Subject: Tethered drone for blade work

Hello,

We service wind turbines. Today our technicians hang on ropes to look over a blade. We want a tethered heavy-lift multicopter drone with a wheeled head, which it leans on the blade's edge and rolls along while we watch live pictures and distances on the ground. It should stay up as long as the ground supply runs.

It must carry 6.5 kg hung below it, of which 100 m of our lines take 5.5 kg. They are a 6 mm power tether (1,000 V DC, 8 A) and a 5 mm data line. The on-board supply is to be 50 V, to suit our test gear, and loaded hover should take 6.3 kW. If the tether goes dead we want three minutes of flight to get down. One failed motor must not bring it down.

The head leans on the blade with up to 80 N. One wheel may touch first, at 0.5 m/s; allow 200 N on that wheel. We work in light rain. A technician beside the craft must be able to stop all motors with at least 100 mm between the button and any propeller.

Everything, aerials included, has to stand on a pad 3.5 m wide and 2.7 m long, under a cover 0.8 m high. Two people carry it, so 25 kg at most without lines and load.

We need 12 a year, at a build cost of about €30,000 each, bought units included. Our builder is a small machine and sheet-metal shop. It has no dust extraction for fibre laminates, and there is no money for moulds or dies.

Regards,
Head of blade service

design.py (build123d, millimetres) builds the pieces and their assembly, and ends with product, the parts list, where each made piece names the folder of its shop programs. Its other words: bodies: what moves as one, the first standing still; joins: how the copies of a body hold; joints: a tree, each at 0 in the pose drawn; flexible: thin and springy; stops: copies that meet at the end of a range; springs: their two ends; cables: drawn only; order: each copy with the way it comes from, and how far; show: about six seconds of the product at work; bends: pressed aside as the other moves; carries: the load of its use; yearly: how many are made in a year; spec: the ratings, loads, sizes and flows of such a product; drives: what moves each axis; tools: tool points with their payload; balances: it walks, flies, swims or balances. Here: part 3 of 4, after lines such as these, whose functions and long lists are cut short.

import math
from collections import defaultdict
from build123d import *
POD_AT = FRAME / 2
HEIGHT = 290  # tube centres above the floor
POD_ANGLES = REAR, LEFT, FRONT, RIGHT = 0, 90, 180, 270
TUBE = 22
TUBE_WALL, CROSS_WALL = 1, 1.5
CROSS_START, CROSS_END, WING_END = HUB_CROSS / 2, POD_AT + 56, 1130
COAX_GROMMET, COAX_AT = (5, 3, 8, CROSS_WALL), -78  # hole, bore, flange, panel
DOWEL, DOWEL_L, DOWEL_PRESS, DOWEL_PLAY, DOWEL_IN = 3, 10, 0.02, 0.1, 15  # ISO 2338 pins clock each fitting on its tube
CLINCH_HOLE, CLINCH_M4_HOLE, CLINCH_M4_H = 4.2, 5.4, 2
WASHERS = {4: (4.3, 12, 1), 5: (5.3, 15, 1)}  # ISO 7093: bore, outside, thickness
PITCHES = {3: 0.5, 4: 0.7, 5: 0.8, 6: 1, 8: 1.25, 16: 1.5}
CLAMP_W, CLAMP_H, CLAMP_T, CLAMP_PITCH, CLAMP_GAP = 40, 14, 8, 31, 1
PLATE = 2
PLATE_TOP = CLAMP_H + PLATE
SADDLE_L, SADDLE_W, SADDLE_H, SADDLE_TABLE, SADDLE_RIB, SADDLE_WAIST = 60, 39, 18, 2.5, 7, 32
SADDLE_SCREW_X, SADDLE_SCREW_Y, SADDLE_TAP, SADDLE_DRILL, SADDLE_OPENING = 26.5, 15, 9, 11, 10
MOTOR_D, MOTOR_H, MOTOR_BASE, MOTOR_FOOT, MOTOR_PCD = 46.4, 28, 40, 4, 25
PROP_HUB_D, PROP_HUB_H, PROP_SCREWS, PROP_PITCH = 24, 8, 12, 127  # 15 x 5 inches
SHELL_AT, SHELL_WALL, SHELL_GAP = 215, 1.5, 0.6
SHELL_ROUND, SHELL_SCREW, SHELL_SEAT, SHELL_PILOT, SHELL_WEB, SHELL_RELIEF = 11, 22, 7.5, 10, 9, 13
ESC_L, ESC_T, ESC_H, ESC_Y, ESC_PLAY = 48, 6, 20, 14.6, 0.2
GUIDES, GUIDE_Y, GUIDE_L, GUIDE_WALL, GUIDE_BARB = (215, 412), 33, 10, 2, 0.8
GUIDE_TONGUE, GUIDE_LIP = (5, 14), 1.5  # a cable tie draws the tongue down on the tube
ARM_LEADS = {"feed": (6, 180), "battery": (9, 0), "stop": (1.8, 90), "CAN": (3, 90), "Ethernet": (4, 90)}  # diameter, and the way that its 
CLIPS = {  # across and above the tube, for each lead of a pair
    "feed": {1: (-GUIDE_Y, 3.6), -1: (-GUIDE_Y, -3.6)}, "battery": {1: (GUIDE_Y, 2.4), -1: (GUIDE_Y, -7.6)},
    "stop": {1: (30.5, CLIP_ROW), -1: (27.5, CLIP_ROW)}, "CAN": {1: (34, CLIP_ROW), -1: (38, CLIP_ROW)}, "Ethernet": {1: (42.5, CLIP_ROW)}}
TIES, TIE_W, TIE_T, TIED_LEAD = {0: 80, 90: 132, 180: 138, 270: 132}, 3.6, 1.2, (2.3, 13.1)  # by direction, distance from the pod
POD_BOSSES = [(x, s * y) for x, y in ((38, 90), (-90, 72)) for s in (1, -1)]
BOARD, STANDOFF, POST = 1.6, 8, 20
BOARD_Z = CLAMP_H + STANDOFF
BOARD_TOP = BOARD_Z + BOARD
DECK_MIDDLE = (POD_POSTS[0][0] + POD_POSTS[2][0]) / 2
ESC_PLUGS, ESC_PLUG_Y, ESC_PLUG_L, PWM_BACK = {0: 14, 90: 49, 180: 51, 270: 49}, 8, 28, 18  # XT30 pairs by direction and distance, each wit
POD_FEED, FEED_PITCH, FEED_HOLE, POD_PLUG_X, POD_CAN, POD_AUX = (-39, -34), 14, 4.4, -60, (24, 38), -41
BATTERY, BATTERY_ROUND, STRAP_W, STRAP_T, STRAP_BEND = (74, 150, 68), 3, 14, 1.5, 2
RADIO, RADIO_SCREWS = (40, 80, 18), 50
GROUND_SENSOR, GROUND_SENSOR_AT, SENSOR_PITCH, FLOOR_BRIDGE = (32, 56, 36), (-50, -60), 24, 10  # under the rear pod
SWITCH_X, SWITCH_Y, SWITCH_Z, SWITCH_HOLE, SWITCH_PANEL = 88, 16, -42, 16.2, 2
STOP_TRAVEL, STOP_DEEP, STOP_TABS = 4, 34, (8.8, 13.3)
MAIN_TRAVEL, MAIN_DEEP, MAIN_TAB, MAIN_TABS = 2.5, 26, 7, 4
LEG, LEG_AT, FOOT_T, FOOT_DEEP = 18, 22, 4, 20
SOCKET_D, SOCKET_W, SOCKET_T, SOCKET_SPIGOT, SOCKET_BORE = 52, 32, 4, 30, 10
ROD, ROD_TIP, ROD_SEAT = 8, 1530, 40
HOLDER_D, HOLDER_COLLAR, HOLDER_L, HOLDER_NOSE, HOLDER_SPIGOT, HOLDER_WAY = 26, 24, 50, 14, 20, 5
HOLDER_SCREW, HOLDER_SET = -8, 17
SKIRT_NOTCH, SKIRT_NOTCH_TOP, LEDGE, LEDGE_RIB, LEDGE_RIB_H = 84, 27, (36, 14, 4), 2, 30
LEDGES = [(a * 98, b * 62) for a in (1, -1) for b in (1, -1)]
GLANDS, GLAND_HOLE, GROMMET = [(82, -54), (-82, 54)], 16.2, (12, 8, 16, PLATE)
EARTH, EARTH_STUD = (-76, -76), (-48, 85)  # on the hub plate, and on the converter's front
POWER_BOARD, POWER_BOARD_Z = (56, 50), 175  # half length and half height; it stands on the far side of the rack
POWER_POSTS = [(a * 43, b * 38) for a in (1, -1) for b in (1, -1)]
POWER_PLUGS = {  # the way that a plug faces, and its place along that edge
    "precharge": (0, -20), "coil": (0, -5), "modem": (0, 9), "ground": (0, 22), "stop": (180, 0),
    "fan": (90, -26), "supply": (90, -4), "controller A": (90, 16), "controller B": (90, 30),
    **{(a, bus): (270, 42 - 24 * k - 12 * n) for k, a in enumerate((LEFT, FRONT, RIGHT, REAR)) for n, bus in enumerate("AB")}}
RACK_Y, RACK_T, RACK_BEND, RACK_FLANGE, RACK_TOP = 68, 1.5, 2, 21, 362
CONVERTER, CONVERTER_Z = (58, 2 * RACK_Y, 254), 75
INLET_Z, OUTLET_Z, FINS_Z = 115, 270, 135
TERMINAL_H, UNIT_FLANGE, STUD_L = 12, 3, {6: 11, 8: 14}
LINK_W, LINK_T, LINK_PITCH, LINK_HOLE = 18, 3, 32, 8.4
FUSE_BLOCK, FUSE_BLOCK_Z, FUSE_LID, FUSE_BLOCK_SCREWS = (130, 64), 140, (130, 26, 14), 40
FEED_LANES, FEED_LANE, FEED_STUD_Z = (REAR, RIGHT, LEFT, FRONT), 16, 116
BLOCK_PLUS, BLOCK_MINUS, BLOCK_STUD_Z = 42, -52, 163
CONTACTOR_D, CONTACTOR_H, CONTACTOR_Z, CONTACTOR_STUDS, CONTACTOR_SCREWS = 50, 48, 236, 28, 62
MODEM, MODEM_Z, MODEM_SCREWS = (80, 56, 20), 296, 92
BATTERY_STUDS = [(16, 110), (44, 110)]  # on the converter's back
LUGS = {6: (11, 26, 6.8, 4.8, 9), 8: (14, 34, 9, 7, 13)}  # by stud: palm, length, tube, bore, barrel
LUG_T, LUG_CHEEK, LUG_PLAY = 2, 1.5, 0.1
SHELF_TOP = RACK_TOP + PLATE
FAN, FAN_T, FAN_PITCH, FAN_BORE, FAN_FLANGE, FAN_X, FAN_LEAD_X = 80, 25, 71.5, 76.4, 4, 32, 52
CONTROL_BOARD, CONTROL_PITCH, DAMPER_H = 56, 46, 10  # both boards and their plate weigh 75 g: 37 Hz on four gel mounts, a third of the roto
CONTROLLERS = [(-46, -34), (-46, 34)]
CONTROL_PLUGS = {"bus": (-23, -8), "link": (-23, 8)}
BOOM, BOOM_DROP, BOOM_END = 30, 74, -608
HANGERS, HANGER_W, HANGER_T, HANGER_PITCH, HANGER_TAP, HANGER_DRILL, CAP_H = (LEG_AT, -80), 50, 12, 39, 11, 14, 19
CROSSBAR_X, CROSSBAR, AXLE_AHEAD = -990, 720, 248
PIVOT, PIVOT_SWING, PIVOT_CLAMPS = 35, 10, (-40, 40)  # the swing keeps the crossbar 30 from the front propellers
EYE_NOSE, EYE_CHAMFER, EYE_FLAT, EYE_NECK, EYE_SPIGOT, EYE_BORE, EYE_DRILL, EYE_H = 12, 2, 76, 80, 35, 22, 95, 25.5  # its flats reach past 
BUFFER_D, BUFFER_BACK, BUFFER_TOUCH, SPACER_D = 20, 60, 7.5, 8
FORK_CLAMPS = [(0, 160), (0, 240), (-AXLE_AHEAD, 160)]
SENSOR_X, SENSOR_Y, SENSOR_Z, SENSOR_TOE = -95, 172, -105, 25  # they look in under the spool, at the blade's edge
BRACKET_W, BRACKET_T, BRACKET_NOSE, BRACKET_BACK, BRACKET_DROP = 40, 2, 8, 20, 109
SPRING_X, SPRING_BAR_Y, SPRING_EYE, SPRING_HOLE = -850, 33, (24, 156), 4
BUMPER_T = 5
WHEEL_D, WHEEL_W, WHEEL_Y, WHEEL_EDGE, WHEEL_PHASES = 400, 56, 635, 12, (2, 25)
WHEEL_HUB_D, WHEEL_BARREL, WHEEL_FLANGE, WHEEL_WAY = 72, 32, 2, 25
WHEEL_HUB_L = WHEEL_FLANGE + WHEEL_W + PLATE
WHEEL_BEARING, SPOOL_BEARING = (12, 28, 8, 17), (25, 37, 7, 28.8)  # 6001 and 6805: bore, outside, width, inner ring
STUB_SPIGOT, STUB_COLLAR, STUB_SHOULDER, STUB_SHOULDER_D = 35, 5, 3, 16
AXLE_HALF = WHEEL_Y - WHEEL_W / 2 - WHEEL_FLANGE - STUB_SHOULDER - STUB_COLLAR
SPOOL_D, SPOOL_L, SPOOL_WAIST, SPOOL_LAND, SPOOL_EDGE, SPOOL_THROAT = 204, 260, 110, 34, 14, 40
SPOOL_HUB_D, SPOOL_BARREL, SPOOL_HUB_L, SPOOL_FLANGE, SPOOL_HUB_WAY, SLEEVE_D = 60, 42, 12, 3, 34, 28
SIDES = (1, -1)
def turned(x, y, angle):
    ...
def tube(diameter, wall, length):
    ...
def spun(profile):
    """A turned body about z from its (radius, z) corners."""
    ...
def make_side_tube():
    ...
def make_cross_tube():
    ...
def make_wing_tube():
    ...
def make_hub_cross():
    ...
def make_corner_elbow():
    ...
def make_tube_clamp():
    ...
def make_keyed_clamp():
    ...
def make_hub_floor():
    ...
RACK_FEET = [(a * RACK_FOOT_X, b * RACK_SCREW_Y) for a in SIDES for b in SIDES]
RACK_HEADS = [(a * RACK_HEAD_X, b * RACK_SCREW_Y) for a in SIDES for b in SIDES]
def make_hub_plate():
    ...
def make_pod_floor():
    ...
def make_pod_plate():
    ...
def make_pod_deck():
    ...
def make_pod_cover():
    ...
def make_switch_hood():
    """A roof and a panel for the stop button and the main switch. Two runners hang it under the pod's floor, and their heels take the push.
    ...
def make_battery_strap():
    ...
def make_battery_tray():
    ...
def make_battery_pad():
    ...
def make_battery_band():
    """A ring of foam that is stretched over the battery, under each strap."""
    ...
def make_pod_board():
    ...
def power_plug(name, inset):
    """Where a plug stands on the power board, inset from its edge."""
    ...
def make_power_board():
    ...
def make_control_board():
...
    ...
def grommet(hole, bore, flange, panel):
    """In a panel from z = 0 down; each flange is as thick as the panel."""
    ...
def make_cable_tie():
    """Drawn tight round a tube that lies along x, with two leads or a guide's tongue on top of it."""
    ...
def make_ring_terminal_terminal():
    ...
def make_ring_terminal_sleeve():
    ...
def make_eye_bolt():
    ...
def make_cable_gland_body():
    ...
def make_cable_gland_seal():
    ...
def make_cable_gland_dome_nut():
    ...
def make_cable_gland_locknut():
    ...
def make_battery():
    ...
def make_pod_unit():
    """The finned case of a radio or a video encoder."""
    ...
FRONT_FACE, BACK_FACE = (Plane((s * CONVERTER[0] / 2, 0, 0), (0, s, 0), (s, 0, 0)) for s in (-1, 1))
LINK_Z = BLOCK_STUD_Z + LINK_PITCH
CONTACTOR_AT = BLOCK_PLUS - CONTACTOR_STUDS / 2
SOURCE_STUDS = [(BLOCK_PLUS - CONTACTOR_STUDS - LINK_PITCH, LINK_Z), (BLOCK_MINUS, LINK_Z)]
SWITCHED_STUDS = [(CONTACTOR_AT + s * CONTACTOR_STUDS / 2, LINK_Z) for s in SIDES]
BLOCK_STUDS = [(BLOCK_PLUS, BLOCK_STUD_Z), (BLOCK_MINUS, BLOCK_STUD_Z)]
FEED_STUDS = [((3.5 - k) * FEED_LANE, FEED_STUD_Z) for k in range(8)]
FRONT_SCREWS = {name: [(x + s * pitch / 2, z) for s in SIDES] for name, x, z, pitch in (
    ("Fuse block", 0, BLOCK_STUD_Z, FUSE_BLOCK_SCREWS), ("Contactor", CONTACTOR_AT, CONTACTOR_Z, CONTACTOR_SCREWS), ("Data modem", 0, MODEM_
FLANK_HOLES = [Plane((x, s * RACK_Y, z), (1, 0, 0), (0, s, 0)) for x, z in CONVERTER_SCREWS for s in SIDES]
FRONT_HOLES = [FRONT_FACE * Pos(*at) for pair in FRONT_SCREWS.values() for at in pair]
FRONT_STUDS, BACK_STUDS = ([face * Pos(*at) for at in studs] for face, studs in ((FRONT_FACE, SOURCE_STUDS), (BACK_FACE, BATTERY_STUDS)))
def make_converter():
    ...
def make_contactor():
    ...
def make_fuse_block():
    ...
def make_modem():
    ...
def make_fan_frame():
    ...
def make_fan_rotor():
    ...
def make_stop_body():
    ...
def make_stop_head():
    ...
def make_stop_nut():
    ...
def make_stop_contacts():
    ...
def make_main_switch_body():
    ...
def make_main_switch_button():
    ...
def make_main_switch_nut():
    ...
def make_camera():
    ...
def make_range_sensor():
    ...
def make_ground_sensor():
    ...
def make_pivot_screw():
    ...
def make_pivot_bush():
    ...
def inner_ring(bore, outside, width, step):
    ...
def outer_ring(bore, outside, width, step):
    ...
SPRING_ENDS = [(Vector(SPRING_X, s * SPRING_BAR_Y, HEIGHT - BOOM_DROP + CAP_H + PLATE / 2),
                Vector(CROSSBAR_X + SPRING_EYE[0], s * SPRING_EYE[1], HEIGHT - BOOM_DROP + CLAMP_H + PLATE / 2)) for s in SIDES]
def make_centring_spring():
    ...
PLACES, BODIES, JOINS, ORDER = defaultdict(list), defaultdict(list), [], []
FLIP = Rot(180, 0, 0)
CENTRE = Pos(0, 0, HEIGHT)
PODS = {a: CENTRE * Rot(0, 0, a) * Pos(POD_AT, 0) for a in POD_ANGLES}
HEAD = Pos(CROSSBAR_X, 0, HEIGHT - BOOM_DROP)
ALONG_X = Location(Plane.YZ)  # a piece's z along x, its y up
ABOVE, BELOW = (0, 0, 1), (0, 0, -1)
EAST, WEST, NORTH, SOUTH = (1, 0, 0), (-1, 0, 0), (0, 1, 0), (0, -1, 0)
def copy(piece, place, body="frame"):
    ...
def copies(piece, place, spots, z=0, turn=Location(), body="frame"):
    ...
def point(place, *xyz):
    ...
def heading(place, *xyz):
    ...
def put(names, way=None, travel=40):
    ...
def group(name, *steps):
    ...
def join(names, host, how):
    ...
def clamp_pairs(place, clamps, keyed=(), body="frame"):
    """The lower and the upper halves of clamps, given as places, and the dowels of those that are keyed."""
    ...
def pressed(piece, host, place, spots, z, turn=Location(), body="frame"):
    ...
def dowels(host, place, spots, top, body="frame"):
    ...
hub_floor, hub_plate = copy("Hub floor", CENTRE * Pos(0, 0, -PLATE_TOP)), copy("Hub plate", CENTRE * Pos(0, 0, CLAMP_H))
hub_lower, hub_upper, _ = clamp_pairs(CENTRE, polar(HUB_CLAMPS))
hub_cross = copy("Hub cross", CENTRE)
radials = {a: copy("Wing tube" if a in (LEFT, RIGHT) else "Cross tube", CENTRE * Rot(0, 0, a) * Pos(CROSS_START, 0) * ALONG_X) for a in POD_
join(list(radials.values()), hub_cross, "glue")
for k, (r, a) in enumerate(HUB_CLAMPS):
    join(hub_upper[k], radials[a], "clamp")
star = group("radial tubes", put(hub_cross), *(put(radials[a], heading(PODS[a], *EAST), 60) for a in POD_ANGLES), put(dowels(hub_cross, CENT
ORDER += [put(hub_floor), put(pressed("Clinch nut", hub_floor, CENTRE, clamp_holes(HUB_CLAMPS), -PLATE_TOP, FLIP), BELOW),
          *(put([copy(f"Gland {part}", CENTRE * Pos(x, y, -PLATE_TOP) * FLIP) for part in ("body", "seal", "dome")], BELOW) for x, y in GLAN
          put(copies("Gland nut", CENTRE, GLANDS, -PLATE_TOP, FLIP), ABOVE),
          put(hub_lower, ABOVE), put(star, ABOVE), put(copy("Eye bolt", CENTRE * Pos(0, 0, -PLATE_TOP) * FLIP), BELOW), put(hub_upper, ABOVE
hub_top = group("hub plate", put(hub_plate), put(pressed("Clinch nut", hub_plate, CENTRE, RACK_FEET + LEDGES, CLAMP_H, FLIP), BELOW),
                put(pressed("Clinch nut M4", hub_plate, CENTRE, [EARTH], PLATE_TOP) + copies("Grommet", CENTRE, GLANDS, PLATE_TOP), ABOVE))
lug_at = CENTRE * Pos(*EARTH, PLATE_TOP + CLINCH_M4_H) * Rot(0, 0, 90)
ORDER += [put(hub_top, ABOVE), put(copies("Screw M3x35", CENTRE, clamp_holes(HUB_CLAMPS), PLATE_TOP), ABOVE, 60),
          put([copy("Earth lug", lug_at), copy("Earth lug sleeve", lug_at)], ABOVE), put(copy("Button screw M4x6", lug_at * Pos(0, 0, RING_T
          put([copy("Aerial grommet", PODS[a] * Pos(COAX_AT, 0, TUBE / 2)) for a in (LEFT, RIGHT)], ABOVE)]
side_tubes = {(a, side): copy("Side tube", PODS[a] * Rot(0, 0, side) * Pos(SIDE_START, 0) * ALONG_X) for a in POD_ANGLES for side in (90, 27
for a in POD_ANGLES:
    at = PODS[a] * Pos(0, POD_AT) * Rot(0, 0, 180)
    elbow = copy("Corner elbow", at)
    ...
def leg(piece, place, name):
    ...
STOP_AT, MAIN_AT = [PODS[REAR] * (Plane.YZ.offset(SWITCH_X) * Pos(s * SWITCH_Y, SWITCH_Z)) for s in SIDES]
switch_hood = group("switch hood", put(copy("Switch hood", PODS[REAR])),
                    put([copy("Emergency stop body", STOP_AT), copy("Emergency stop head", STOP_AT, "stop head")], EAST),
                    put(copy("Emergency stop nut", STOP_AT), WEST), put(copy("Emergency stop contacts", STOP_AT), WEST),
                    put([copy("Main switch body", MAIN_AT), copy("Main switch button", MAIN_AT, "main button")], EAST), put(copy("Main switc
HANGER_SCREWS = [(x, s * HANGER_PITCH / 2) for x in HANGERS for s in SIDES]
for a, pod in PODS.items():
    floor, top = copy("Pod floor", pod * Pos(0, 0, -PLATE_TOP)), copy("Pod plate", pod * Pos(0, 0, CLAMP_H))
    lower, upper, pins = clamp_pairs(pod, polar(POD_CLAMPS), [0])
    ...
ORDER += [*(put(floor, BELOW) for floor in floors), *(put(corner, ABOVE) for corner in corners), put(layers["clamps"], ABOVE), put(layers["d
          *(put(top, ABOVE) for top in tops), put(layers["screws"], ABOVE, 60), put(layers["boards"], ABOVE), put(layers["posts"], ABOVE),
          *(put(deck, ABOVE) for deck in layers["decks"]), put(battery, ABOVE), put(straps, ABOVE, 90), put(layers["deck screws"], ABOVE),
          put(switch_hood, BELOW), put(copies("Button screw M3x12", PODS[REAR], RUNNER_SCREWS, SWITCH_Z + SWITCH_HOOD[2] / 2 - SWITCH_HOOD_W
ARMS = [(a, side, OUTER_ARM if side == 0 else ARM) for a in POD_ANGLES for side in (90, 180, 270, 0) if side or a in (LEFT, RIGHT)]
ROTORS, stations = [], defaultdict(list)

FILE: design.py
for number, (a, side, reach) in enumerate(ARMS, 1):
    arm, shank = PODS[a] * Rot(0, 0, side), side_tubes.get((a, side), radials[a])
    stations["ties"].append(copy("Cable tie", arm * Pos(TIES[side], 0)))
    join(stations["ties"][-1], shank, "tie")
    for level, turn, way in (("upper", Location(), 1), ("lower", FLIP, -1)):
        name, hand = f"rotor {number} {level}", way * (-1) ** number
        at, lump = arm * Pos(reach, 0) * turn, arm * Pos(SHELL_AT, 0) * turn
        seat = at * Pos(0, 0, SADDLE_H)
        saddle, shell = copy("Motor saddle", at), copy("Controller shell", lump)
        steps = [put(saddle)]
        if way > 0:
            join([saddle, shell], shank, "clamp")
            steps.append(put(dowels(saddle, at, [(-SADDLE_SCREW_X, 0)], SADDLE_H), ABOVE))
        motor = [copy("Motor base", seat), copy("Motor stator", seat), copy("Motor bell", seat, name)]
        stations["motors", way].append(group(name, *steps, put(motor, (0, 0, way)), put(copies("Screw M3x6", seat, MOTOR_SCREWS, -SADDLE_TABLE, FLIP), (0, 0, -way))))
        stations["saddle screws", way] += copies("Screw M3x25", seat, SADDLE_CLEAR)
        stations["shells", way].append(shell)
        stations["controllers"].append(copy("Speed controller", lump * Pos(0, ESC_Y)))
        stations["shell screws", way].append(copy("Shell screw", lump * Pos(0, SHELL_SCREW, SHELL_SEAT)))
        hub = seat * Pos(0, 0, MOTOR_H + PROP_HUB_H / 2)
        stations["propellers", way].append(copy("Propeller CCW" if hand > 0 else "Propeller CW", hub * turn, name))
        stations["washers", way].append(copy("Pressure washer", hub * Pos(0, 0, PROP_HUB_H / 2), name))
        stations["propeller screws", way] += copies("Screw M3x14", hub, [(s * PROP_SCREWS / 2, 0) for s in SIDES], PROP_HUB_H / 2 + PLATE, body=name)
        ROTORS.append({"name": name, "at": point(seat, 0, 0, 0), "hand": hand, "motor": motor[1:]})
ORDER += [put(unit, (0, 0, way)) for way in SIDES for unit in stations["motors", way]]
ORDER += [put(stations["saddle screws", way], (0, 0, way)) for way in SIDES]
ORDER += [put(stations["shells", -1], BELOW), put(stations["controllers"], ABOVE), put(stations["shells", 1], ABOVE), *(put(stations["shell screws", way], (0, 0, way)) for way in SIDES)]
guides = []
for a in POD_ANGLES:
    for r in GUIDES:
        at = CENTRE * Rot(0, 0, a) * Pos(r, 0)
        guides.append(copy("Cable guide", at))
        stations["ties"].append(copy("Cable tie", at * Pos((GUIDE_L + GUIDE_TONGUE[0]) / 2, 0)))
        join(guides[-1], radials[a], "snap")
        JOINS += [[stations["ties"][-1], bound, "tie"] for bound in (radials[a], guides[-1])]
ORDER += [put(guides, ABOVE), {**put(stations["ties"]), "in_place": "tied"}]

# Tower: the rack with the converter and its switchgear
ON_FRONT, ON_BACK = (CENTRE * Location(face) for face in (FRONT_FACE, BACK_FACE))
POWER_AT = CENTRE * Location(Plane((0, RACK_Y + STANDOFF, POWER_BOARD_Z), WEST, NORTH))
DOWNWARD = Rot(0, 0, -90)
rack_steps = [put(copy("Converter", CENTRE))]
for s in SIDES:
    side = copy("Rack side", CENTRE * Rot(0, 0, 90 - 90 * s))
    if s > 0:
        side = group("far rack side", put(side), put(pressed("Standoff", side, POWER_AT, POWER_POSTS, -STANDOFF), SOUTH))
    rack_steps += [put(side, (0, s, 0)), put([copy("Button screw M4x8", CENTRE * Location(p.offset(RACK_T))) for p in FLANK_HOLES if p.z_dir.Y * s > 0], (0, s, 0))]
links = [copy("Bus link", ON_FRONT * Pos(x, BLOCK_STUD_Z + LINK_PITCH / 2, TERMINAL_H) * DOWNWARD) for x, z in BLOCK_STUDS]
links.append(copy("Bus link", ON_FRONT * Pos(SOURCE_STUDS[0][0] + LINK_PITCH / 2, LINK_Z, TERMINAL_H)))
rack_steps += [put([copy(name, ON_FRONT) for name in FRONT_SCREWS], WEST), put(copies("Button screw M4x10", ON_FRONT, sum(FRONT_SCREWS.values(), []), UNIT_FLANGE), WEST),
               put(links, WEST), put(copies("Lock nut M8", ON_FRONT, SOURCE_STUDS + SWITCHED_STUDS + BLOCK_STUDS, TERMINAL_H + LINK_T), WEST)]
ORDER += [put(group("rack", *rack_steps), ABOVE, 60), put(copies("Screw M3x6", CENTRE, RACK_FEET, PLATE_TOP + RACK_T), ABOVE)]

# Shelf, with fan, duct and controllers
CONTROL_Z = SHELF_TOP + DAMPER_H + STANDOFF
shelf, fan_at = copy("Rack shelf", CENTRE * Pos(0, 0, RACK_TOP)), CENTRE * Pos(FAN_X, 0, RACK_TOP)
duct, raft = copy("Fan duct", CENTRE), copy("Controller plate", CENTRE * Pos(0, 0, SHELF_TOP + DAMPER_H))
duct_unit = group("duct", put(duct), put(pressed("Insert", duct, CENTRE, DUCT_SCREWS, RACK_TOP), ABOVE))
raft_unit = group("controller plate", put(raft), put(pressed("Standoff", raft, CENTRE, CONTROL_POSTS, SHELF_TOP + DAMPER_H), BELOW))
shelf_unit = group("shelf", put(shelf), put(pressed("Clinch nut", shelf, CENTRE, RACK_HEADS, SHELF_TOP), ABOVE), put(pressed("Clinch nut", shelf, CENTRE, DAMPERS, RACK_TOP, FLIP), BELOW),
                   put([copy("Fan frame", fan_at * FLIP), copy("Fan rotor", fan_at * FLIP)], BELOW),
                   {**put(copies("Lock nut M4", fan_at, FAN_HOLES[:2], -FAN_FLANGE, FLIP)), "path": [[0, 0, -2], [30, 0, 0]]},
                   {**put(copies("Lock nut M4", fan_at, FAN_HOLES[2:], -FAN_FLANGE, FLIP)), "path": [[0, 0, -2], [-30, 0, 0], [0, 0, -30]]},
                   put(copies("Button screw M4x12", fan_at, FAN_HOLES, PLATE), ABOVE), put(duct_unit, BELOW), put(copies("Button screw M3x6", CENTRE, DUCT_SCREWS, SHELF_TOP), ABOVE),
                   put(copies("Damper", CENTRE, DAMPERS, SHELF_TOP), ABOVE), put(raft_unit, ABOVE), put(copies("Button screw M3x6", CENTRE, DAMPERS, SHELF_TOP + DAMPER_H + PLATE), ABOVE),
                   put(copies("Control board", CENTRE, CONTROLLERS, CONTROL_Z), ABOVE), put(copies("Button screw M3x6", CENTRE, CONTROL_POSTS, CONTROL_Z + BOARD), ABOVE))
ORDER += [put(shelf_unit, ABOVE, 210), put(copies("Screw M3x6", CENTRE, RACK_HEADS, RACK_TOP - RACK_T, FLIP), BELOW, 20),
          put(copy("Power board", POWER_AT), NORTH), put(copies("Button screw M3x6", POWER_AT, POWER_POSTS, BOARD), NORTH)]

# The heavy leads' lugs, then skirt and cover
for lug, d, face, studs, way in (("Feed lug", 6, ON_FRONT, FEED_STUDS, WEST), ("Battery lug", 8, ON_BACK, BATTERY_STUDS, EAST)):
    ORDER += [put(copies(lug, face, studs, TERMINAL_H, DOWNWARD), way), put(copies(f"Lock nut M{d}", face, studs, TERMINAL_H + LUG_T), way)]
skirt = copy("Tower skirt", CENTRE)
skirt_inserts = [copy("Insert", CENTRE * Location(p.offset(-LIP))) for p in TOWER_SCREWS]
join(skirt_inserts, skirt, "press")
skirt_unit = group("skirt", put(skirt), put(skirt_inserts[::2], NORTH), put(skirt_inserts[1::2], SOUTH))
ORDER += [put(skirt_unit, ABOVE, 440), put(copies("Button screw M3x8", CENTRE, LEDGES, PLATE_TOP + LEDGE[2]), ABOVE), put(copy("Tower cover", CENTRE), ABOVE, 340)]
ORDER += [put([copy("Button screw M3x6", CENTRE * Location(p)) for p in TOWER_SCREWS if p.z_dir.Y * s > 0], (0, s, 0)) for s in SIDES]

# Axle with its spool and wheels
AXLE = HEAD * Pos(-AXLE_AHEAD, 0)
OUTWARD = {s: AXLE * Location(Plane((0, 0, 0), (1, 0, 0), (0, s, 0))) for s in SIDES}  # a piece's z along the axle, outward
axle, spool = copy("Axle", OUTWARD[1] * Pos(0, 0, -AXLE_HALF), "head"), copy("Spool", OUTWARD[1], "spool")
spool_steps, axle_steps, wheels = [put(spool)], [], {}
for s, out in OUTWARD.items():
    way, face = (0, s, 0), SPOOL_L / 2 + SPOOL_FLANGE
    hub, sleeve = copy("Spool hub", out * Pos(0, 0, SPOOL_L / 2), "spool"), copy("Spool sleeve", out * Pos(0, 0, face), "head")
    rings = [copy(f"Spool bearing {ring} ring", out * Pos(0, 0, face - SPOOL_BEARING[2]), body) for ring, body in (("inner", "head"), ("outer", "spool"))]
    stub = copy("Stub axle", out * Pos(0, 0, AXLE_HALF), "head")
    disc = copy("Spool end", out * Pos(0, 0, SPOOL_L / 2 - SPOOL_HUB_L), "spool")
    JOINS += [[disc, spool, "glue"], [hub, disc, "glue"], [rings[1], hub, "press"], [rings[0], sleeve, "press"], [stub, axle, "glue"]]
    spool_steps += [put(disc, way), put(hub, way), put(rings, way), put(sleeve, way)]
    axle_steps.append(put(stub, way, 50))
    name = "far wheel" if s > 0 else "near wheel"
    at = out * Pos(0, 0, AXLE_HALF + STUB_COLLAR + STUB_SHOULDER) * Rot(0, 0, -s * WHEEL_PHASES[s > 0])
    hub = copy("Wheel hub", at, name)
    steps = [put(hub)]
    for z, side in ((0, -s), (WHEEL_HUB_L - WHEEL_BEARING[2], s)):
        rings = [copy(f"Wheel bearing {ring} ring", at * Pos(0, 0, z), body) for ring, body in (("inner", "head"), ("outer", name))]
        join(rings[1], hub, "press")
        steps.append(put(rings, (0, side, 0)))
    halves = [copy("Wheel half", at * Pos(0, 0, WHEEL_FLANGE + WHEEL_W / 2) * turn, name) for turn in (FLIP, Location())]
    ring = copy("Hub ring", at * Pos(0, 0, WHEEL_FLANGE + WHEEL_W), name)
    join(halves, hub, "glue")
    join([halves[0], ring], halves[1], "glue")
    steps += [put(piece, way, 70) for piece in (*halves, ring)]
    end = out * Pos(0, 0, AXLE_HALF + STUB_END)
    wheels[s] = [put(group(name, *steps), way, 80), put(copy("Washer M5", end, "head"), way), put(copy("Button screw M5x10", end * Pos(0, 0, WASHERS[5][2]), "head"), way)]
axle_unit = group("axle", *spool_steps, put(axle, (0, 1, 0), 2 * AXLE_HALF), *axle_steps)

# Fork and pivot plates, clamped to crossbar and axle
crossbar = copy("Crossbar", HEAD * Pos(0, CROSSBAR / 2) * Rot(90, 0, 0), "head")
head_clamps = [(x, s * y) for x, y in FORK_CLAMPS for s in SIDES] + [(0, y) for y in PIVOT_CLAMPS]
head_lower, head_upper, head_dowels = clamp_pairs(HEAD, [Pos(x, y) * Rot(0, 0, 90) for x, y in head_clamps], [head_clamps.index((0, y)) for y in KEYED_Y], "head")
for k, (x, y) in enumerate(head_clamps):
    join(head_upper[k], axle if x else crossbar, "clamp")
fork_screws = {s: [(x, s * y) for x, y in FORK_SCREWS] for s in SIDES}
sensor_screws = [(x, s * y) for x, y in SENSOR_SCREWS for s in SIDES]
fork = {z: [copy(piece, HEAD * Pos(0, 0, z), "head"), copy(piece, HEAD * Pos(0, 0, z + PLATE) * FLIP, "head")] for piece, z in (("Lower fork plate", -PLATE_TOP), ("Upper fork plate", CLAMP_H))}
head_floors = zip([*fork[-PLATE_TOP], copy("Lower pivot plate", HEAD * Pos(0, 0, -PLATE_TOP), "head")], [*fork_screws.values(), PIVOT_SCREWS])
head_floors = [group(floor.lower(), put(floor), put(pressed("Clinch nut", floor, HEAD, spots, -PLATE_TOP, FLIP, "head"), BELOW)) for floor, spots in head_floors]
spacers, buffers = copies("Spacer", HEAD, BUFFERS + sensor_screws, -CLAMP_H, body="head"), copies("Stop buffer", HEAD, BUFFERS, -CLAMP_H, body="head")
webs = [copy("Fork web", HEAD * Pos(WEB_X, s * WEB_Y + PLATE / 2) * Rot(90, 0, 0), "head") for s in SIDES]
SENSORS, sensors = {s: HEAD * Pos(SENSOR_X, s * SENSOR_Y, -PLATE_TOP) * Rot(0, 0, s * SENSOR_TOE) for s in SIDES}, []
for at, piece in zip(SENSORS.values(), ("Range sensor", "Camera")):
    back = at * Pos(BRACKET_BACK, 0, SENSOR_BELOW)
    screws = copies("Button screw M3x6", back * Location(Plane.YZ), [(0, k * SENSOR_PITCH / 2) for k in SIDES], BRACKET_T, body="head")
    sensors.append(group(piece.lower(), put(copy("Sensor bracket", at, "head")), put(copy(piece, back, "head"), heading(at, *WEST)), put(screws, heading(at, *EAST))))
bumpers = [copy("Bumper", HEAD * Pos(0, s * CROSSBAR / 2) * Rot(-90 * s, 0, 0), "head") for s in SIDES]
join(bumpers, crossbar, "press")
head_unit = group("head", put(crossbar), *(put(b, (0, s, 0)) for b, s in zip(bumpers, SIDES)), put([c for c, (x, y) in zip(head_lower, head_clamps) if not x], BELOW),
                  *(put(floor, BELOW) for floor in head_floors), put([c for c, (x, y) in zip(head_lower, head_clamps) if x], ABOVE),
                  put(axle_unit, ABOVE, 130), put(head_upper + spacers, ABOVE), put(head_dowels + buffers + webs, ABOVE),
                  put(fork[CLAMP_H] + [copy("Upper pivot plate", HEAD * Pos(0, 0, CLAMP_H), "head")], ABOVE),
                  put(copies("Screw M3x35", HEAD, fork_screws[1] + fork_screws[-1] + PIVOT_SCREWS, PLATE_TOP, body="head"), ABOVE, 60),
                  put(copies("Screw M3x40", HEAD, sensor_screws, PLATE_TOP, body="head"), ABOVE, 60), *(put(unit, BELOW) for unit in sensors),
                  put(copies("Lock nut M3", HEAD, sensor_screws, -PLATE_TOP - BRACKET_T, FLIP, "head"), BELOW, 10),
                  *wheels[1], *wheels[-1])

# Boom, front leg, pivot and centring springs
PIVOT_AT = HEAD * Pos(PIVOT, 0)
boom, eye = copy("Boom", Pos(BOOM_START, 0, HEIGHT - BOOM_DROP) * ALONG_X), copy("Boom eye", PIVOT_AT)
bushes = [copy("Pivot bush", PIVOT_AT * turn * Pos(0, 0, EYE_H / 2)) for turn in (Location(), FLIP)]
collar_at, collar_screws = Pos(SPRING_X, 0, HEIGHT - BOOM_DROP), [(0, s * HANGER_PITCH / 2) for s in SIDES]
collar = [copy("Boom cap", collar_at * turn) for turn in (Location(), FLIP)]
caps = copies("Boom cap", PODS[FRONT], [(x, 0) for x in HANGERS], -BOOM_DROP, FLIP)
boom_plug = copy("Boom plug", Pos(BOOM_END, 0, HEIGHT - BOOM_DROP) * ALONG_X)
join(boom_plug, boom, "press")
join(eye, boom, "glue")
join(bushes, eye, "press")
join(collar[:1] + caps, boom, "clamp")

boom_unit = group("boom", put(eye), put(bushes[0], ABOVE), put(bushes[1], BELOW), put(boom, (1, 0, 0), 50),
                  put(dowels(eye, PIVOT_AT, [(EYE_NECK + DOWEL_IN, 0)], BOOM / 2), ABOVE), put(boom_plug, (1, 0, 0)), put(collar[0], ABOVE), put(collar[1], BELOW),
                  put(copy("Spring bar", collar_at * Pos(0, 0, CAP_H)), ABOVE), put(copies("Screw M4x45", collar_at, collar_screws, CAP_H + PLATE), ABOVE, 60),
                  put(copies("Nut M4", collar_at, collar_screws, -CAP_H, FLIP), BELOW))
front_leg = leg("Front leg", PODS[FRONT] * Pos(LEG_AT, 0, -BOOM_DROP - CAP_H), "front leg")
cap_screws = copies("Screw M4x30", PODS[FRONT], HANGER_SCREWS[:2], -BOOM_DROP - CAP_H - SOCKET_T, FLIP) + copies("Screw M4x25", PODS[FRONT], HANGER_SCREWS[2:], -BOOM_DROP - CAP_H, FLIP)
springs = [copy("Centring spring", Location(Plane(a, (b - a).cross(Vector(0, 0, 1)).cross(b - a), b - a))) for a, b in SPRING_ENDS]
ORDER += [put(boom_unit, BELOW), put(caps, BELOW), put(front_leg, BELOW), put(cap_screws, BELOW), put(head_unit, (-1, 0, 0), 100),
          put(copy("Pivot screw", PIVOT_AT * Pos(0, 0, -CLAMP_H), "head"), ABOVE, 60), put(copy("Lock nut M6", PIVOT_AT * Pos(0, 0, -PLATE_TOP) * FLIP, "head"), BELOW), put(springs, ABOVE)]

# Tube ends, side rods, pod covers and, last, the propellers
for a, pod in PODS.items():
    way = heading(pod, 1, 0, 0)
    if a in (LEFT, RIGHT):
        at = pod * Pos(WING_END - POD_AT, 0)
        rod, tip = copy("Side rod", at * Pos(HOLDER_L - ROD_SEAT, 0) * ALONG_X), copy("Rod cap", pod * Pos(ROD_TIP - POD_AT, 0) * ALONG_X)
        join(tip, rod, "press")
        ORDER += [put(copy("Rod holder", at * ALONG_X), way), put(rod, way, 60), put(tip, way),
                  put([copy("Button screw M3x8", at * Pos(HOLDER_SCREW, 0, TUBE / 2)), copy("Set screw", at * Pos(HOLDER_SET, 0, ROD / 2 + 8))], ABOVE, 20)]
    else:
        stopper = copy("Tube plug", pod * Pos(CROSS_END - POD_AT, 0) * ALONG_X)
        join(stopper, radials[a], "press")
        ORDER.append(put(stopper, way))
    cover = copy("Pod cover", pod)
    unit = group(f"pod cover {a}", put(cover), put(pressed("Insert", cover, pod, POD_BOSSES, -CLAMP_H, FLIP), BELOW))
    ORDER += [put(unit, ABOVE, 160), put(copies("Button screw M3x6", pod, POD_BOSSES, -PLATE_TOP, FLIP), BELOW)]
ORDER += [put(stations[part, way], (0, 0, way), 20) for part in ("propellers", "washers", "propeller screws") for way in SIDES]


# ---- Cables

CABLES = []
PLUG_H = BOARD + 2.6
PLUG_Z = BOARD_Z + PLUG_H


def stops(place, *way, body="frame"):
    """Points of a cable in a place's own coordinates; a fourth item says where it heads."""
    return [(body, point(place, *p[:3]), heading(place, *p[3]) if len(p) > 3 else None) for p in way]


def cable(d, finish, *legs):
    way, through = [stop for part in legs for stop in part], []
    for k, (body, at, heads) in enumerate(way):
        before, here, after = Vector(way[max(k - 1, 0)][1]), Vector(at), Vector(way[min(k + 1, len(way) - 1)][1])
        heads = Vector(heads) if heads else sum((v.normalized() for v in (here - before, after - here) if v.length), Vector())
        through.append([body, [round(v, 2) for v in at], [round(v, 3) for v in heads.normalized()]])
    CABLES.append({"d": d, "finish": f"{finish} rubber", "through": through})


def along_arm(a, y, z):
    return stops(CENTRE * Rot(0, 0, a), (GUIDES[0] - 15, y, z, EAST), (GUIDES[1], y, z, EAST), (POD_AT - SHELL_AT + 30, y, z, EAST))


def from_plug(name):
    way = (*turned(1, 0, POWER_PLUGS[name][0]), 0)
    return stops(POWER_AT, *((*power_plug(name, inset), PLUG_H, way) for inset in (6, -8)))


def from_lug(face, at, stud):
    palm, length, outside, *_ = LUGS[stud]
    return stops(face * Pos(*at, TERMINAL_H) * DOWNWARD, *((length - palm / 2 + run, 0, outside / 2, EAST) for run in (-4, 20)))


def twin(*legs):
    """A red and a black lead side by side."""
    for colour, s in zip(("red", "black"), SIDES):
        cable(ARM_LEADS["stop"][0], colour, *(leg(s) for leg in legs))


# Rotors
for a, side, reach in ARMS:
    arm, plug_at, tie = PODS[a] * Rot(0, 0, side), ESC_PLUGS[side], TIES[side]
    for s, turn in zip(SIDES, (Location(), FLIP)):
        drip = [(54, s * 6, 20, (1, -0.2 * s, -1.6)), (66, s * 4, TIED_LEAD[1], EAST)] if side == 0 else [(tie - 12, s * 3, TIED_LEAD[1], EAST)]
        cable(4.5, "black", stops(arm, (plug_at, s * ESC_PLUG_Y, PLUG_Z, EAST), (plug_at + ESC_PLUG_L, s * ESC_PLUG_Y, PLUG_Z, EAST), *drip, (tie, s * TIED_LEAD[0], TIED_LEAD[1], EAST),
                                  ((tie + SHELL_AT - 40) / 2, s * 10.9, 8.9), (SHELL_AT - 40, s * ESC_Y, 0, EAST), (SHELL_AT - ESC_L / 2, s * ESC_Y, 0, EAST)))
        cable(1.6, "grey", stops(arm * Pos(plug_at, s * ESC_PLUG_Y, BOARD_TOP), (-PWM_BACK, 0, 3, ABOVE), (-8, 0, 14, EAST), (8, 0, 14, EAST), (ESC_PLUG_L - 4, 0, 5, (1, 0, -0.6))))
        cable(3.5, "black", stops(arm * turn, (SHELL_AT + ESC_L / 2, ESC_Y, 0, EAST), (SHELL_AT + 42, ESC_Y, 0, EAST), ((SHELL_AT + reach) / 2 + 3, 11, 13), (reach - 36, 0, SADDLE_H + 2.1, EAST), (reach - 13, 0, SADDLE_H + 2.1, EAST)))

# Feeds: from the fuse block, out through the skirt, and up into each pod's board from below
FEED_WAYS = {REAR: [[(-12, -45, 46, (1, 0.2, -0.1))], [(-12, -36, 46, (1, 0.1, -0.1))]],
             RIGHT: [[(-41, -34, 34, (0.2, -0.8, -1)), (-36, -66, 22, SOUTH)], [(-38, -20, 32, (0.4, -1, -1)), (-29, -60, 22, SOUTH)]],
             LEFT: [[(-12, 12, 46, (1, 0.2, -0.1)), (35, 60, 32, NORTH)], [(-14, 27, 46, (1, 0.2, -0.1)), (28, 62, 32, NORTH)]],
             FRONT: [[(-62, 30, 32, (-1, -0.2, -0.8))], [(-60, 43, 38, (-1, -0.6, -1))]]}
for k, at in enumerate(FEED_STUDS):
    a, s = FEED_LANES[k // 2], SIDES[k % 2]
    outer = -s if a == FRONT else s
    y = POD_FEED[1] - outer * FEED_PITCH / 2
    cable(ARM_LEADS["feed"][0], "black", from_lug(ON_FRONT, at, 6), stops(CENTRE, *FEED_WAYS[a][k % 2]), stops(CENTRE * Rot(0, 0, a), (110, -GUIDE_Y - 3.2 * outer, 22, EAST)), along_arm(a, *CLIPS["feed"][outer]),
          stops(PODS[a], (-124, -GUIDE_Y - 3.2 * outer, 4, EAST), (POD_FEED[0] - 22, y, BOARD_Z - 22, EAST), (POD_FEED[0], y, BOARD_Z, ABOVE)))

# Battery
BATTERY_FACE = DECK_MIDDLE - BATTERY[0] / 2
for at, s in zip(BATTERY_STUDS, SIDES):
    cable(ARM_LEADS["battery"][0], "black", from_lug(ON_BACK, at, 8), stops(CENTRE, (84, 30 - 5 * s, 24, (1, 0, -0.15)), (120, 30 - 5 * s, 21.5, (1, 0, -0.1))), along_arm(REAR, *CLIPS["battery"][s]),
          stops(PODS[REAR], (-135, GUIDE_Y - 1 - 4 * s, 2 + 2.5 * s, EAST), (-90, GUIDE_Y - 4.8 * s, 36, (0.45, 0, 1)), (BATTERY_FACE, GUIDE_Y - 4.8 * s, 66, EAST)))

# CAN: two leads to each pod
CAN_WAYS = {LEFT: [(-20, 88, 40, (0.5, 0.8, -1))], FRONT: [(-12, 58, 30, (0, -1, -0.3)), (-44, 8, 22, (-1, -0.5, 0))], RIGHT: [(12, 58, 30, (0, -1, -0.3)), (14, -60, 22, SOUTH)],
            REAR: [(72, 76, 76, (1, -0.8, -1)), (88, 26, 42, (0.6, -1, -0.8))]}
for a, pod in PODS.items():
    for bus, y, s in zip("AB", POD_CAN, SIDES):
        beside = Pos(*turned(0, -1.6 * s, a + 45))
        cable(ARM_LEADS["CAN"][0], "black", from_plug((a, bus)), stops(CENTRE * beside, *CAN_WAYS[a]), stops(CENTRE * Rot(0, 0, a), (112, 14 - 1.6 * s, 23, EAST), (135, 16 - 1.6 * s, 23, (1, 0.2, 0))),
              along_arm(a, *CLIPS["CAN"][s]), stops(pod, (-104, 18 - 1.6 * s, 19, (1, 0.1, 0.2)) if a == REAR else (-124, y - 2, 12, EAST), (POD_PLUG_X - 12, y, PLUG_Z, EAST), (POD_PLUG_X, y, PLUG_Z, EAST)))

# Each pod's own unit: radio and aerial, encoder, or ground sensor
RADIO_FACE = DECK_MIDDLE - RADIO[0] / 2
for a, pod in PODS.items():
    onward = [(-82, -48, 12, BELOW), (GROUND_SENSOR_AT[0] - 22, -52, -PLATE_TOP, BELOW)] if a == REAR else [(-84, POD_AUX + 5, 41, ABOVE), (-68, -30, 56, EAST), (RADIO_FACE, -30, 56, EAST)]
    cable(3, "black", stops(pod, (POD_PLUG_X, POD_AUX, PLUG_Z, WEST), (POD_PLUG_X - 9, POD_AUX, PLUG_Z, WEST), *onward))
    if a in (LEFT, RIGHT):  # the aerial's lead runs inside the tube
        cable(2.8, "black", stops(pod, (RADIO_FACE, 0, 56, WEST), (-66, 0, 56, WEST), (COAX_AT, 0, 44, BELOW), (COAX_AT, 0, 8, BELOW), (COAX_AT + 10, 0, -2, EAST),
                                  (WING_END - POD_AT + HOLDER_L - ROD_SEAT, 0, 0, EAST)))
for s in SIDES:
    cable(3.5, "black", stops(PODS[FRONT], (DECK_MIDDLE + RADIO[0] / 2, -s * 8, 56, EAST), (26, -s * 8, 44, (0.45, 0, -1)), (42, -s * 8, 31, (1, 0, -0.45)), (57, -s * 8, 16, (1, 0, -1.1)), (85, -s * 7, -14),
                              (130, -s * 6, -48, EAST), (190, -s * 8, -52, EAST)),
          stops(HEAD, (PIVOT, s * 16, 30), (-5, s * 62, 28), (-48, s * 96, -15), (-74, s * 116, -70), body="head"),
          stops(SENSORS[s], (0, -s * 21, SENSOR_BELOW, (0, s, 0)), body="head"))

# Stop button and main switch. From their last clips the button's leads run straight, with no slack to reach a propeller
twin(lambda s: stops(POWER_AT * Pos(0, 1.25 * s), *((*power_plug("stop", inset), PLUG_H, WEST) for inset in (3, -8))),
     lambda s: stops(CENTRE * Pos(0, s), (80, 70, 140, BELOW), (92, 12, 48, (0.3, -0.6, -1)), (112, 7, 23, EAST), (135, 12, 26, (1, 0.3, 0))),
     lambda s: along_arm(REAR, *CLIPS["stop"][s]),
     lambda s: stops(PODS[REAR] * Pos(0, s), (-135, 21, 4), (-95, 22.5, -5), (-50, SWITCH_Y, -15)),
     lambda s: stops(STOP_AT, *((s * STOP_TABS[0] / 2, STOP_TABS[1] / 2, z, ABOVE) for z in (-STOP_DEEP - 6, -STOP_DEEP))))
twin(lambda s: stops(MAIN_AT, *((MAIN_TABS * (s - 1) / 2, 0, -MAIN_DEEP - MAIN_TAB - run, BELOW) for run in (0, 8))),
     lambda s: stops(PODS[REAR] * Pos(s, 0), (28, -40, -40, SOUTH), (30, -68, -15, ABOVE)),
     lambda s: stops(PODS[REAR] * Pos(0, s), (38, -68, 58, ABOVE), (BATTERY_FACE + BATTERY[0], -68, 70, WEST)))

# Within the tower
MODEM_X, MODEM_FOOT, MODEM_TOP = -(CONVERTER[0] + MODEM[2]) / 2, MODEM_Z - MODEM[1] / 2, MODEM_Z + MODEM[1] / 2


def to_controller(k, port):
    x, y, z = CONTROLLERS[k][0] + CONTROL_PLUGS[port][0], CONTROLLERS[k][1] + CONTROL_PLUGS[port][1], CONTROL_Z + BOARD + 2
    return stops(CENTRE, (-93, y, z - 14, ABOVE), (-79, y, z, EAST), (x, y, z, EAST))


cable(4, "red", from_plug("supply"), stops(CENTRE, (4, 83, OUTLET_Z - 15, ABOVE), (4, RACK_Y, OUTLET_Z, SOUTH)))
cable(2.5, "red", from_plug("precharge"), stops(CENTRE, (-76, 66, 150, SOUTH)), stops(ON_FRONT, (-50, FUSE_BLOCK_Z, TERMINAL_H - 1 + FUSE_LID[2], BELOW)))
cable(3, "black", from_plug("coil"), stops(CENTRE, (-82, 66, 180, (-0.2, -1, 0.8))), stops(ON_FRONT, (CONTACTOR_AT - CONTACTOR_D / 2, CONTACTOR_Z, CONTACTOR_H - 8, EAST)))
cable(3, "black", from_plug("modem"), stops(CENTRE, (-78, 78, 205, ABOVE), (-56, 60, 262), (MODEM_X, MODEM[0] / 2, MODEM_FOOT + 8, SOUTH)))
cable(3, "black", from_plug("fan"), stops(CENTRE, (FAN_LEAD_X, 84, 330, ABOVE), (FAN_LEAD_X, 62, RACK_TOP - 12, SOUTH), (FAN_LEAD_X, 34, RACK_TOP - 12, SOUTH)))
cable(2.5, "#6f86b0", from_plug("ground"), stops(CENTRE, (-77, 75, 216, (0, -0.5, 1)), (MODEM_X, 33, MODEM_FOOT, ABOVE)))  # three cores from the blue line's plug
cable(3, "green yellow", stops(lug_at, (11.8, 0, 2, EAST), (16, 0, 2, EAST), (28, 0, 14, ABOVE)), stops(CENTRE, (-62, EARTH_STUD[0], 75), (-CONVERTER[0] / 2 - 8, *EARTH_STUD, EAST)))
cable(3.5, "black", from_plug("controller A"), stops(CENTRE, (-62, 78, 290), (-86, -10, 330)), to_controller(0, "bus"))
cable(3.5, "black", from_plug("controller B"), stops(CENTRE, (-72, 76, 285), (-90, 36, 340)), to_controller(1, "bus"))
for k, y in enumerate((-24, 30)):
    cable(3, "blue", stops(CENTRE, (MODEM_X, y, MODEM_TOP, ABOVE), (-64, y + 4 * k, 346, (-1, 0, 0.1))), to_controller(k, "link"))
cable(ARM_LEADS["Ethernet"][0], "blue", stops(CENTRE, (MODEM_X, 14, MODEM_FOOT, BELOW), (-66, 10, 205, BELOW), (-72, -14, 70, (-0.2, -0.2, -1)), (-112, -24, 23, WEST)), along_arm(FRONT, *CLIPS["Ethernet"][1]),
      stops(PODS[FRONT], (-124, 29, 0, EAST), (-92, 30, 34, (0.3, 0, 1)), (-64, 26, 56, EAST), (RADIO_FACE, 26, 56, EAST)))

# The tether and the data line hang from the hub and trail away over the ground. Each has a short tail that stays in its gland and a sealed plug in the line
TRAIL = [(260, -205), (400, -160), (550, -50), (640, -65), (640, -190), (537, -530), (379, -1159), (218, -1780)]
cable(6, "dark red", stops(CENTRE, (CONVERTER[0] / 2 + 18, GLANDS[0][1], INLET_Z, EAST), (*GLANDS[0], 80, BELOW), (*GLANDS[0], -50, BELOW), (105, -105, -190)),
      stops(Location(), (*TRAIL[0], 4, EAST), *((x, y, 4) for x, y in TRAIL[1:])))
cable(5, "#6f86b0", stops(CENTRE, (MODEM_X, 28, MODEM_FOOT, BELOW), (-64, 34, 205, (-0.2, 0.1, -1)), (*GLANDS[1], 100, BELOW), (*GLANDS[1], -50, BELOW), (0, 0, -140), (98, -98, -190)),
      stops(Location(), (*TRAIL[0], 10, EAST), *((x + 3, y, 10) for x, y in TRAIL[1:])))
cable(4, "black", stops(CENTRE, (0, -4, -PLATE_TOP - 32), (100, -100, -185)))

if __name__ == "__main__":
    def every(piece, shape):
        return [Compound.cast(shape.wrapped.Moved(place.wrapped)) for place in PLACES[piece]]

    assembly = Compound(children=[
        *every("Hub floor", make_hub_floor()),  # Hub floor
        *every("Hub plate", make_hub_plate()),  # Hub plate
        *every("Hub cross", make_hub_cross()),  # Hub cross
        *every("Cross tube", make_cross_tube()),  # Cross tube
        *every("Wing tube", make_wing_tube()),  # Wing tube
        *every("Side tube", make_side_tube()),  # Side tube
        *every("Corner elbow", make_corner_elbow()),  # Corner elbow
        *every("Tube clamp", make_tube_clamp()),  # Tube clamp
        *every("Keyed clamp", make_keyed_clamp()),  # Keyed clamp
        *every("Pod floor", make_pod_floor()),  # Pod floor
        *every("Pod plate", make_pod_plate()),  # Pod plate
        *every("Pod board", make_pod_board()),  # Pod board
        *every("Pod deck", make_pod_deck()),  # Pod deck
        *every("Pod cover", make_pod_cover()),  # Pod cover
        *every("Switch hood", make_switch_hood()),  # Switch hood
        *every("Battery strap", make_battery_strap()),  # Battery strap
        *every("Battery tray", make_battery_tray()),  # Battery tray
        *every("Battery band", make_battery_band()),  # Battery band
        *every("Battery pad", make_battery_pad()),  # Battery pad
        *every("Leg socket", make_leg_socket()),  # Leg socket
        *every("Leg", make_leg()),  # Leg
        *every("Front leg", make_front_leg()),  # Front leg
        *every("Rod holder", make_rod_holder()),  # Rod holder
        *every("Side rod", make_side_rod()),  # Side rod
        *every("Motor saddle", make_motor_saddle()),  # Motor saddle
        *every("Pressure washer", make_pressure_washer()),  # Pressure washer
        *every("Controller shell", make_controller_shell()),  # Controller shell
        *every("Cable guide", make_cable_guide()),  # Cable guide
        *every("Tower skirt", make_tower_skirt()),  # Tower skirt
        *every("Tower cover", make_tower_cover()),  # Tower cover
        *every("Rack side", make_rack_side()),  # Rack side
        *every("Rack shelf", make_rack_shelf()),  # Rack shelf
        *every("Fan duct", make_fan_duct()),  # Fan duct
        *every("Bus link", make_bus_link()),  # Bus link
        *every("Controller plate", make_controller_plate()),  # Controller plate
        *every("Power board", make_power_board()),  # Power board
        *every("Control board", make_control_board()),  # Control board
        *every("Boom hanger", make_boom_hanger()),  # Boom hanger
        *every("Boom cap", make_boom_cap()),  # Boom cap
        *every("Boom", make_boom()),  # Boom
        *every("Boom eye", make_boom_eye()),  # Boom eye
        *every("Spring bar", make_spring_bar()),  # Spring bar
        *every("Upper pivot plate", make_upper_pivot_plate()),  # Upper pivot plate
        *every("Lower pivot plate", make_lower_pivot_plate()),  # Lower pivot plate
        *every("Crossbar", make_crossbar()),  # Crossbar
        *every("Upper fork plate", make_upper_fork_plate()),  # Upper fork plate
        *every("Lower fork plate", make_lower_fork_plate()),  # Lower fork plate
        *every("Fork web", make_fork_web()),  # Fork web
        *every("Spacer", make_spacer()),  # Spacer
        *every("Sensor bracket", make_sensor_bracket()),  # Sensor bracket
        *every("Axle", make_axle()),  # Axle
        *every("Stub axle", make_stub_axle()),  # Stub axle
        *every("Wheel half", make_wheel_half()),  # Wheel half
        *every("Wheel hub", make_wheel_hub()),  # Wheel hub
        *every("Hub ring", make_hub_ring()),  # Hub ring
        *every("Spool", make_spool()),  # Spool
        *every("Spool end", make_spool_end()),  # Spool end
        *every("Spool hub", make_spool_hub()),  # Spool hub
        *every("Spool sleeve", make_spool_sleeve()),  # Spool sleeve
        *every("Motor base", make_motor_base()),  # Motor base
        *every("Motor stator", make_motor_stator()),  # Motor stator
        *every("Motor bell", make_motor_bell()),  # Motor bell
        *every("Propeller CCW", make_propeller_ccw()),  # Propeller CCW
        *every("Propeller CW", make_propeller_cw()),  # Propeller CW
        *every("Speed controller", make_speed_controller()),  # Speed controller
        *every("Converter", make_converter()),  # Converter
        *every("Contactor", make_contactor()),  # Contactor
        *every("Fuse block", make_fuse_block()),  # Fuse block
        *every("Battery", make_battery()),  # Battery
        *every("Data modem", make_modem()),  # Data modem
        *every("Radio", make_pod_unit()),  # Radio
        *every("Video encoder", make_pod_unit()),  # Video encoder
        *every("Camera", make_camera()),  # Camera
        *every("Range sensor", make_range_sensor()),  # Range sensor
        *every("Ground sensor", make_ground_sensor()),  # Ground sensor
        *every("Fan frame", make_fan_frame()),  # Fan frame
        *every("Fan rotor", make_fan_rotor()),  # Fan rotor
        *every("Emergency stop body", make_stop_body()),  # Emergency stop body
        *every("Emergency stop head", make_stop_head()),  # Emergency stop head
        *every("Emergency stop nut", make_stop_nut()),  # Emergency stop nut
        *every("Emergency stop contacts", make_stop_contacts()),  # Emergency stop contacts
        *every("Main switch body", make_main_switch_body()),  # Main switch body
        *every("Main switch button", make_main_switch_button()),  # Main switch button
        *every("Main switch nut", make_main_switch_nut()),  # Main switch nut
        *every("Gland body", make_cable_gland_body()),  # Gland body
        *every("Gland seal", make_cable_gland_seal()),  # Gland seal
        *every("Gland dome", make_cable_gland_dome_nut()),  # Gland dome
        *every("Gland nut", make_cable_gland_locknut()),  # Gland nut
        *every("Eye bolt", make_eye_bolt()),  # Eye bolt
        *every("Damper", make_damper()),  # Damper
        *every("Foot", ferrule(LEG, 2, FOOT_T, FOOT_DEEP)),  # Foot
        *every("Bumper", ferrule(TUBE, 3, BUMPER_T, 30)),  # Bumper
        *every("Tube plug", plug(TUBE, CROSS_WALL)),  # Tube plug
        *every("Boom plug", plug(BOOM, TUBE_WALL)),  # Boom plug
        *every("Rod cap", ferrule(ROD, 1.5, 3, 12)),  # Rod cap
        *every("Grommet", grommet(*GROMMET)),  # Grommet
        *every("Aerial grommet", grommet(*COAX_GROMMET)),  # Aerial grommet
        *every("Cable tie", make_cable_tie()),  # Cable tie
        *every("Earth lug", make_ring_terminal_terminal()),  # Earth lug
        *every("Earth lug sleeve", make_ring_terminal_sleeve()),  # Earth lug sleeve
        *every("Feed lug", tube_lug(6)),  # Feed lug
        *every("Battery lug", tube_lug(8)),  # Battery lug
        *every("Centring spring", make_centring_spring()),  # Centring spring

        *every("Stop buffer", tube(BUFFER_D, (BUFFER_D - SPACER_D) / 2, 2 * CLAMP_H)),  # Stop buffer
        *every("Pivot screw", make_pivot_screw()),  # Pivot screw
        *every("Pivot bush", make_pivot_bush()),  # Pivot bush
        *every("Wheel bearing inner ring", inner_ring(*WHEEL_BEARING)),  # Wheel bearing inner ring
        *every("Wheel bearing outer ring", outer_ring(*WHEEL_BEARING)),  # Wheel bearing outer ring
        *every("Spool bearing inner ring", inner_ring(*SPOOL_BEARING)),  # Spool bearing inner ring
        *every("Spool bearing outer ring", outer_ring(*SPOOL_BEARING)),  # Spool bearing outer ring
        *every("Washer M4", large_washer(4)),  # Washer M4
        *every("Washer M5", large_washer(5)),  # Washer M5
        *every("Standoff", tube(CLINCH_HOLE, 0.6, STANDOFF)),  # Standoff
        *every("Deck post", make_deck_post()),  # Deck post
        *every("Clinch nut", clinch_nut(3)),  # Clinch nut
        *every("Clinch nut M4", clinch_nut(4)),  # Clinch nut M4
        *every("Insert", spun([(1.5, -4), (2, -4), (2, 0), (1.5, 0)])),  # Insert
        *every("Dowel", make_dowel()),  # Dowel
        *every("Shell screw", make_shell_screw()),  # Shell screw
        *every("Set screw", spun([(0, -8), (1.5, -8), (1.5, 0), (0, 0)])),  # Set screw
        *every("Screw M3x6", cap_screw(3, 6)),  # Screw M3x6
        *every("Screw M3x14", cap_screw(3, 14)),  # Screw M3x14
        *every("Screw M3x25", cap_screw(3, 25)),  # Screw M3x25
        *every("Screw M3x35", cap_screw(3, 35)),  # Screw M3x35
        *every("Screw M3x40", cap_screw(3, 40)),  # Screw M3x40
        *every("Screw M4x25", cap_screw(4, 25)),  # Screw M4x25
        *every("Screw M4x30", cap_screw(4, 30)),  # Screw M4x30
        *every("Screw M4x45", cap_screw(4, 45)),  # Screw M4x45
        *every("Button screw M3x6", button_screw(3, 6)),  # Button screw M3x6
        *every("Button screw M3x8", button_screw(3, 8)),  # Button screw M3x8
        *every("Button screw M3x12", button_screw(3, 12)),  # Button screw M3x12
        *every("Button screw M4x6", button_screw(4, 6)),  # Button screw M4x6
        *every("Button screw M4x8", button_screw(4, 8)),  # Button screw M4x8
        *every("Button screw M4x10", button_screw(4, 10)),  # Button screw M4x10
        *every("Button screw M4x12", button_screw(4, 12)),  # Button screw M4x12
        *every("Button screw M5x10", button_screw(5, 10)),  # Button screw M5x10
        *every("Nut M4", nut(4, locking=False)),  # Nut M4
        *every("Lock nut M3", nut(3)),  # Lock nut M3
        *every("Lock nut M4", nut(4)),  # Lock nut M4
        *every("Lock nut M6", nut(6)),  # Lock nut M6
        *every("Lock nut M8", nut(8)),  # Lock nut M8
    ])

ALLOY, STRONG_ALLOY, SHEET, COPPER, BLACK = "aluminium 6061-T6", "aluminium 7075-T6", "aluminium 5052-H32", "copper", "black anodised"
MOTOR = "brushless outrunner motor 4010, 185 KV, 50 V 11 A, 22 N with a 15 inch propeller"
STOP = "emergency stop button 16 mm, 30 mm head, twist release, 1 NC"
MAIN = "panel push button 16 mm, latching, flush, 3 A"
FAN_UNIT = "high-pressure axial fan 80 x 80 x 25, 48 V 12 W, 124 m3/h, 177 Pa"
GLAND = "cable gland M16 x 1.5, cable 4.5 to 10 mm, nylon, IP68"
LUG = "crimp ring terminal M4, blue, 1.5-2.5 mm2"


def made(material, finish, *pieces):
    return {piece: {"folder": piece.lower().replace(" ", "_"), "material": material, "finish": finish} for piece in pieces}


def unit(name, material, finish, grams, *threads):
    return {"bought": name, "material": material, "finish": finish, "grams": grams, **({"threads": list(threads)} if threads else {})}


def thread(d, start, end, male=False, pitch=None):
    return {"male": male, "d": d, "pitch": pitch or PITCHES[d], "from": list(start), "to": list(end)}


def stud_thread(d, place):
    return thread(d, point(place, 0, 0, TERMINAL_H), point(place, 0, 0, TERMINAL_H + STUD_L[d]), True)


RADIO_THREADS = [thread(3, (0, s * RADIO_SCREWS / 2, 0), (0, s * RADIO_SCREWS / 2, 6)) for s in SIDES]
SENSOR_THREADS = [thread(3, (0, 0, s * SENSOR_PITCH / 2), (-6, 0, s * SENSOR_PITCH / 2)) for s in SIDES]


def spin(turns):
    return {rotor["name"]: 360 * turns * rotor["hand"] for rotor in ROTORS}


product = {
    "name": "Tethered 28-rotor multicopter with wheeled blade head",
    "yearly": 12,
    "balances": True,
    "pieces": {
        **made(ALLOY, BLACK, "Hub cross", "Cross tube", "Wing tube", "Side tube", "Corner elbow", "Tube clamp", "Keyed clamp", "Leg socket", "Leg", "Front leg", "Motor saddle", "Boom hanger",
               "Boom cap", "Boom", "Boom eye", "Stub axle", "Wheel hub", "Spool hub", "Spool sleeve", "Spacer", "Hub floor", "Hub plate", "Pod floor", "Pod plate", "Pod deck", "Pressure washer",
               "Rack shelf", "Controller plate", "Spring bar", "Upper pivot plate", "Lower pivot plate", "Upper fork plate", "Lower fork plate", "Fork web", "Hub ring"),
        **made(STRONG_ALLOY, BLACK, "Crossbar", "Axle"),  # they bear 200 N on one wheel
        **made(COPPER, "tin", "Bus link"),
        **made(SHEET, BLACK, "Battery strap", "Battery tray", "Rack side", "Sensor bracket"),
        **made("PA12", "black plastic", "Pod cover", "Switch hood", "Controller shell", "Cable guide", "Tower skirt", "Tower cover", "Fan duct"),
        **made("FR4", "green", "Pod board", "Power board", "Control board"),
        **made("foam", "white plastic", "Wheel half", "Spool", "Spool end"),
        **made("foam", "black rubber", "Battery pad", "Battery band"),  # a soft closed-cell grade
        **made("acetal (POM)", "white plastic", "Rod holder"),
        **made(ALLOY, "aluminium", "Side rod"),
        "Motor base": unit(MOTOR, "aluminium 7075", BLACK, 16.5, *(thread(3, (x, y, 0), (x, y, MOTOR_FOOT)) for x, y in MOTOR_SCREWS)),
        "Motor stator": unit(MOTOR, "copper on silicon steel", "copper", 49.6),
        "Motor bell": unit(MOTOR, "aluminium and steel", BLACK, 51.9, *(thread(3, (s * PROP_SCREWS / 2, 0, MOTOR_H), (s * PROP_SCREWS / 2, 0, MOTOR_H - 5)) for s in SIDES)),
        "Propeller CCW": unit("carbon propeller 15 x 5, anticlockwise", "carbon fibre", "grey plastic", 21),
        "Propeller CW": unit("carbon propeller 15 x 5, clockwise", "carbon fibre", "grey plastic", 21),
        "Speed controller": unit("brushless speed controller 60 V 20 A, PWM input, potted, finned", "aluminium", BLACK, 16),
        "Converter": unit("tether power converter 1000 V DC to 50 V 8 kW, isolated, fan-cooled, IP67 inlet, with soft start, 160 A current limit, overvoltage and 100 C cut-outs, "
                          "350 A standby battery terminals with float charge, and a fused 5 A outlet", "aluminium", "aluminium", 2100,
                          *(thread(4, point(at, 0, 0, 0), point(at, 0, 0, -8)) for at in (*map(Location, FLANK_HOLES), *FRONT_HOLES)), *(stud_thread(8, at) for at in FRONT_STUDS + BACK_STUDS)),
        "Contactor": unit("sealed DC contactor 350 A, M8 studs, 48 V economised coil 2 W", "PA6", "dark grey plastic", 330, *(stud_thread(8, Pos(*at)) for at in SWITCHED_STUDS)),
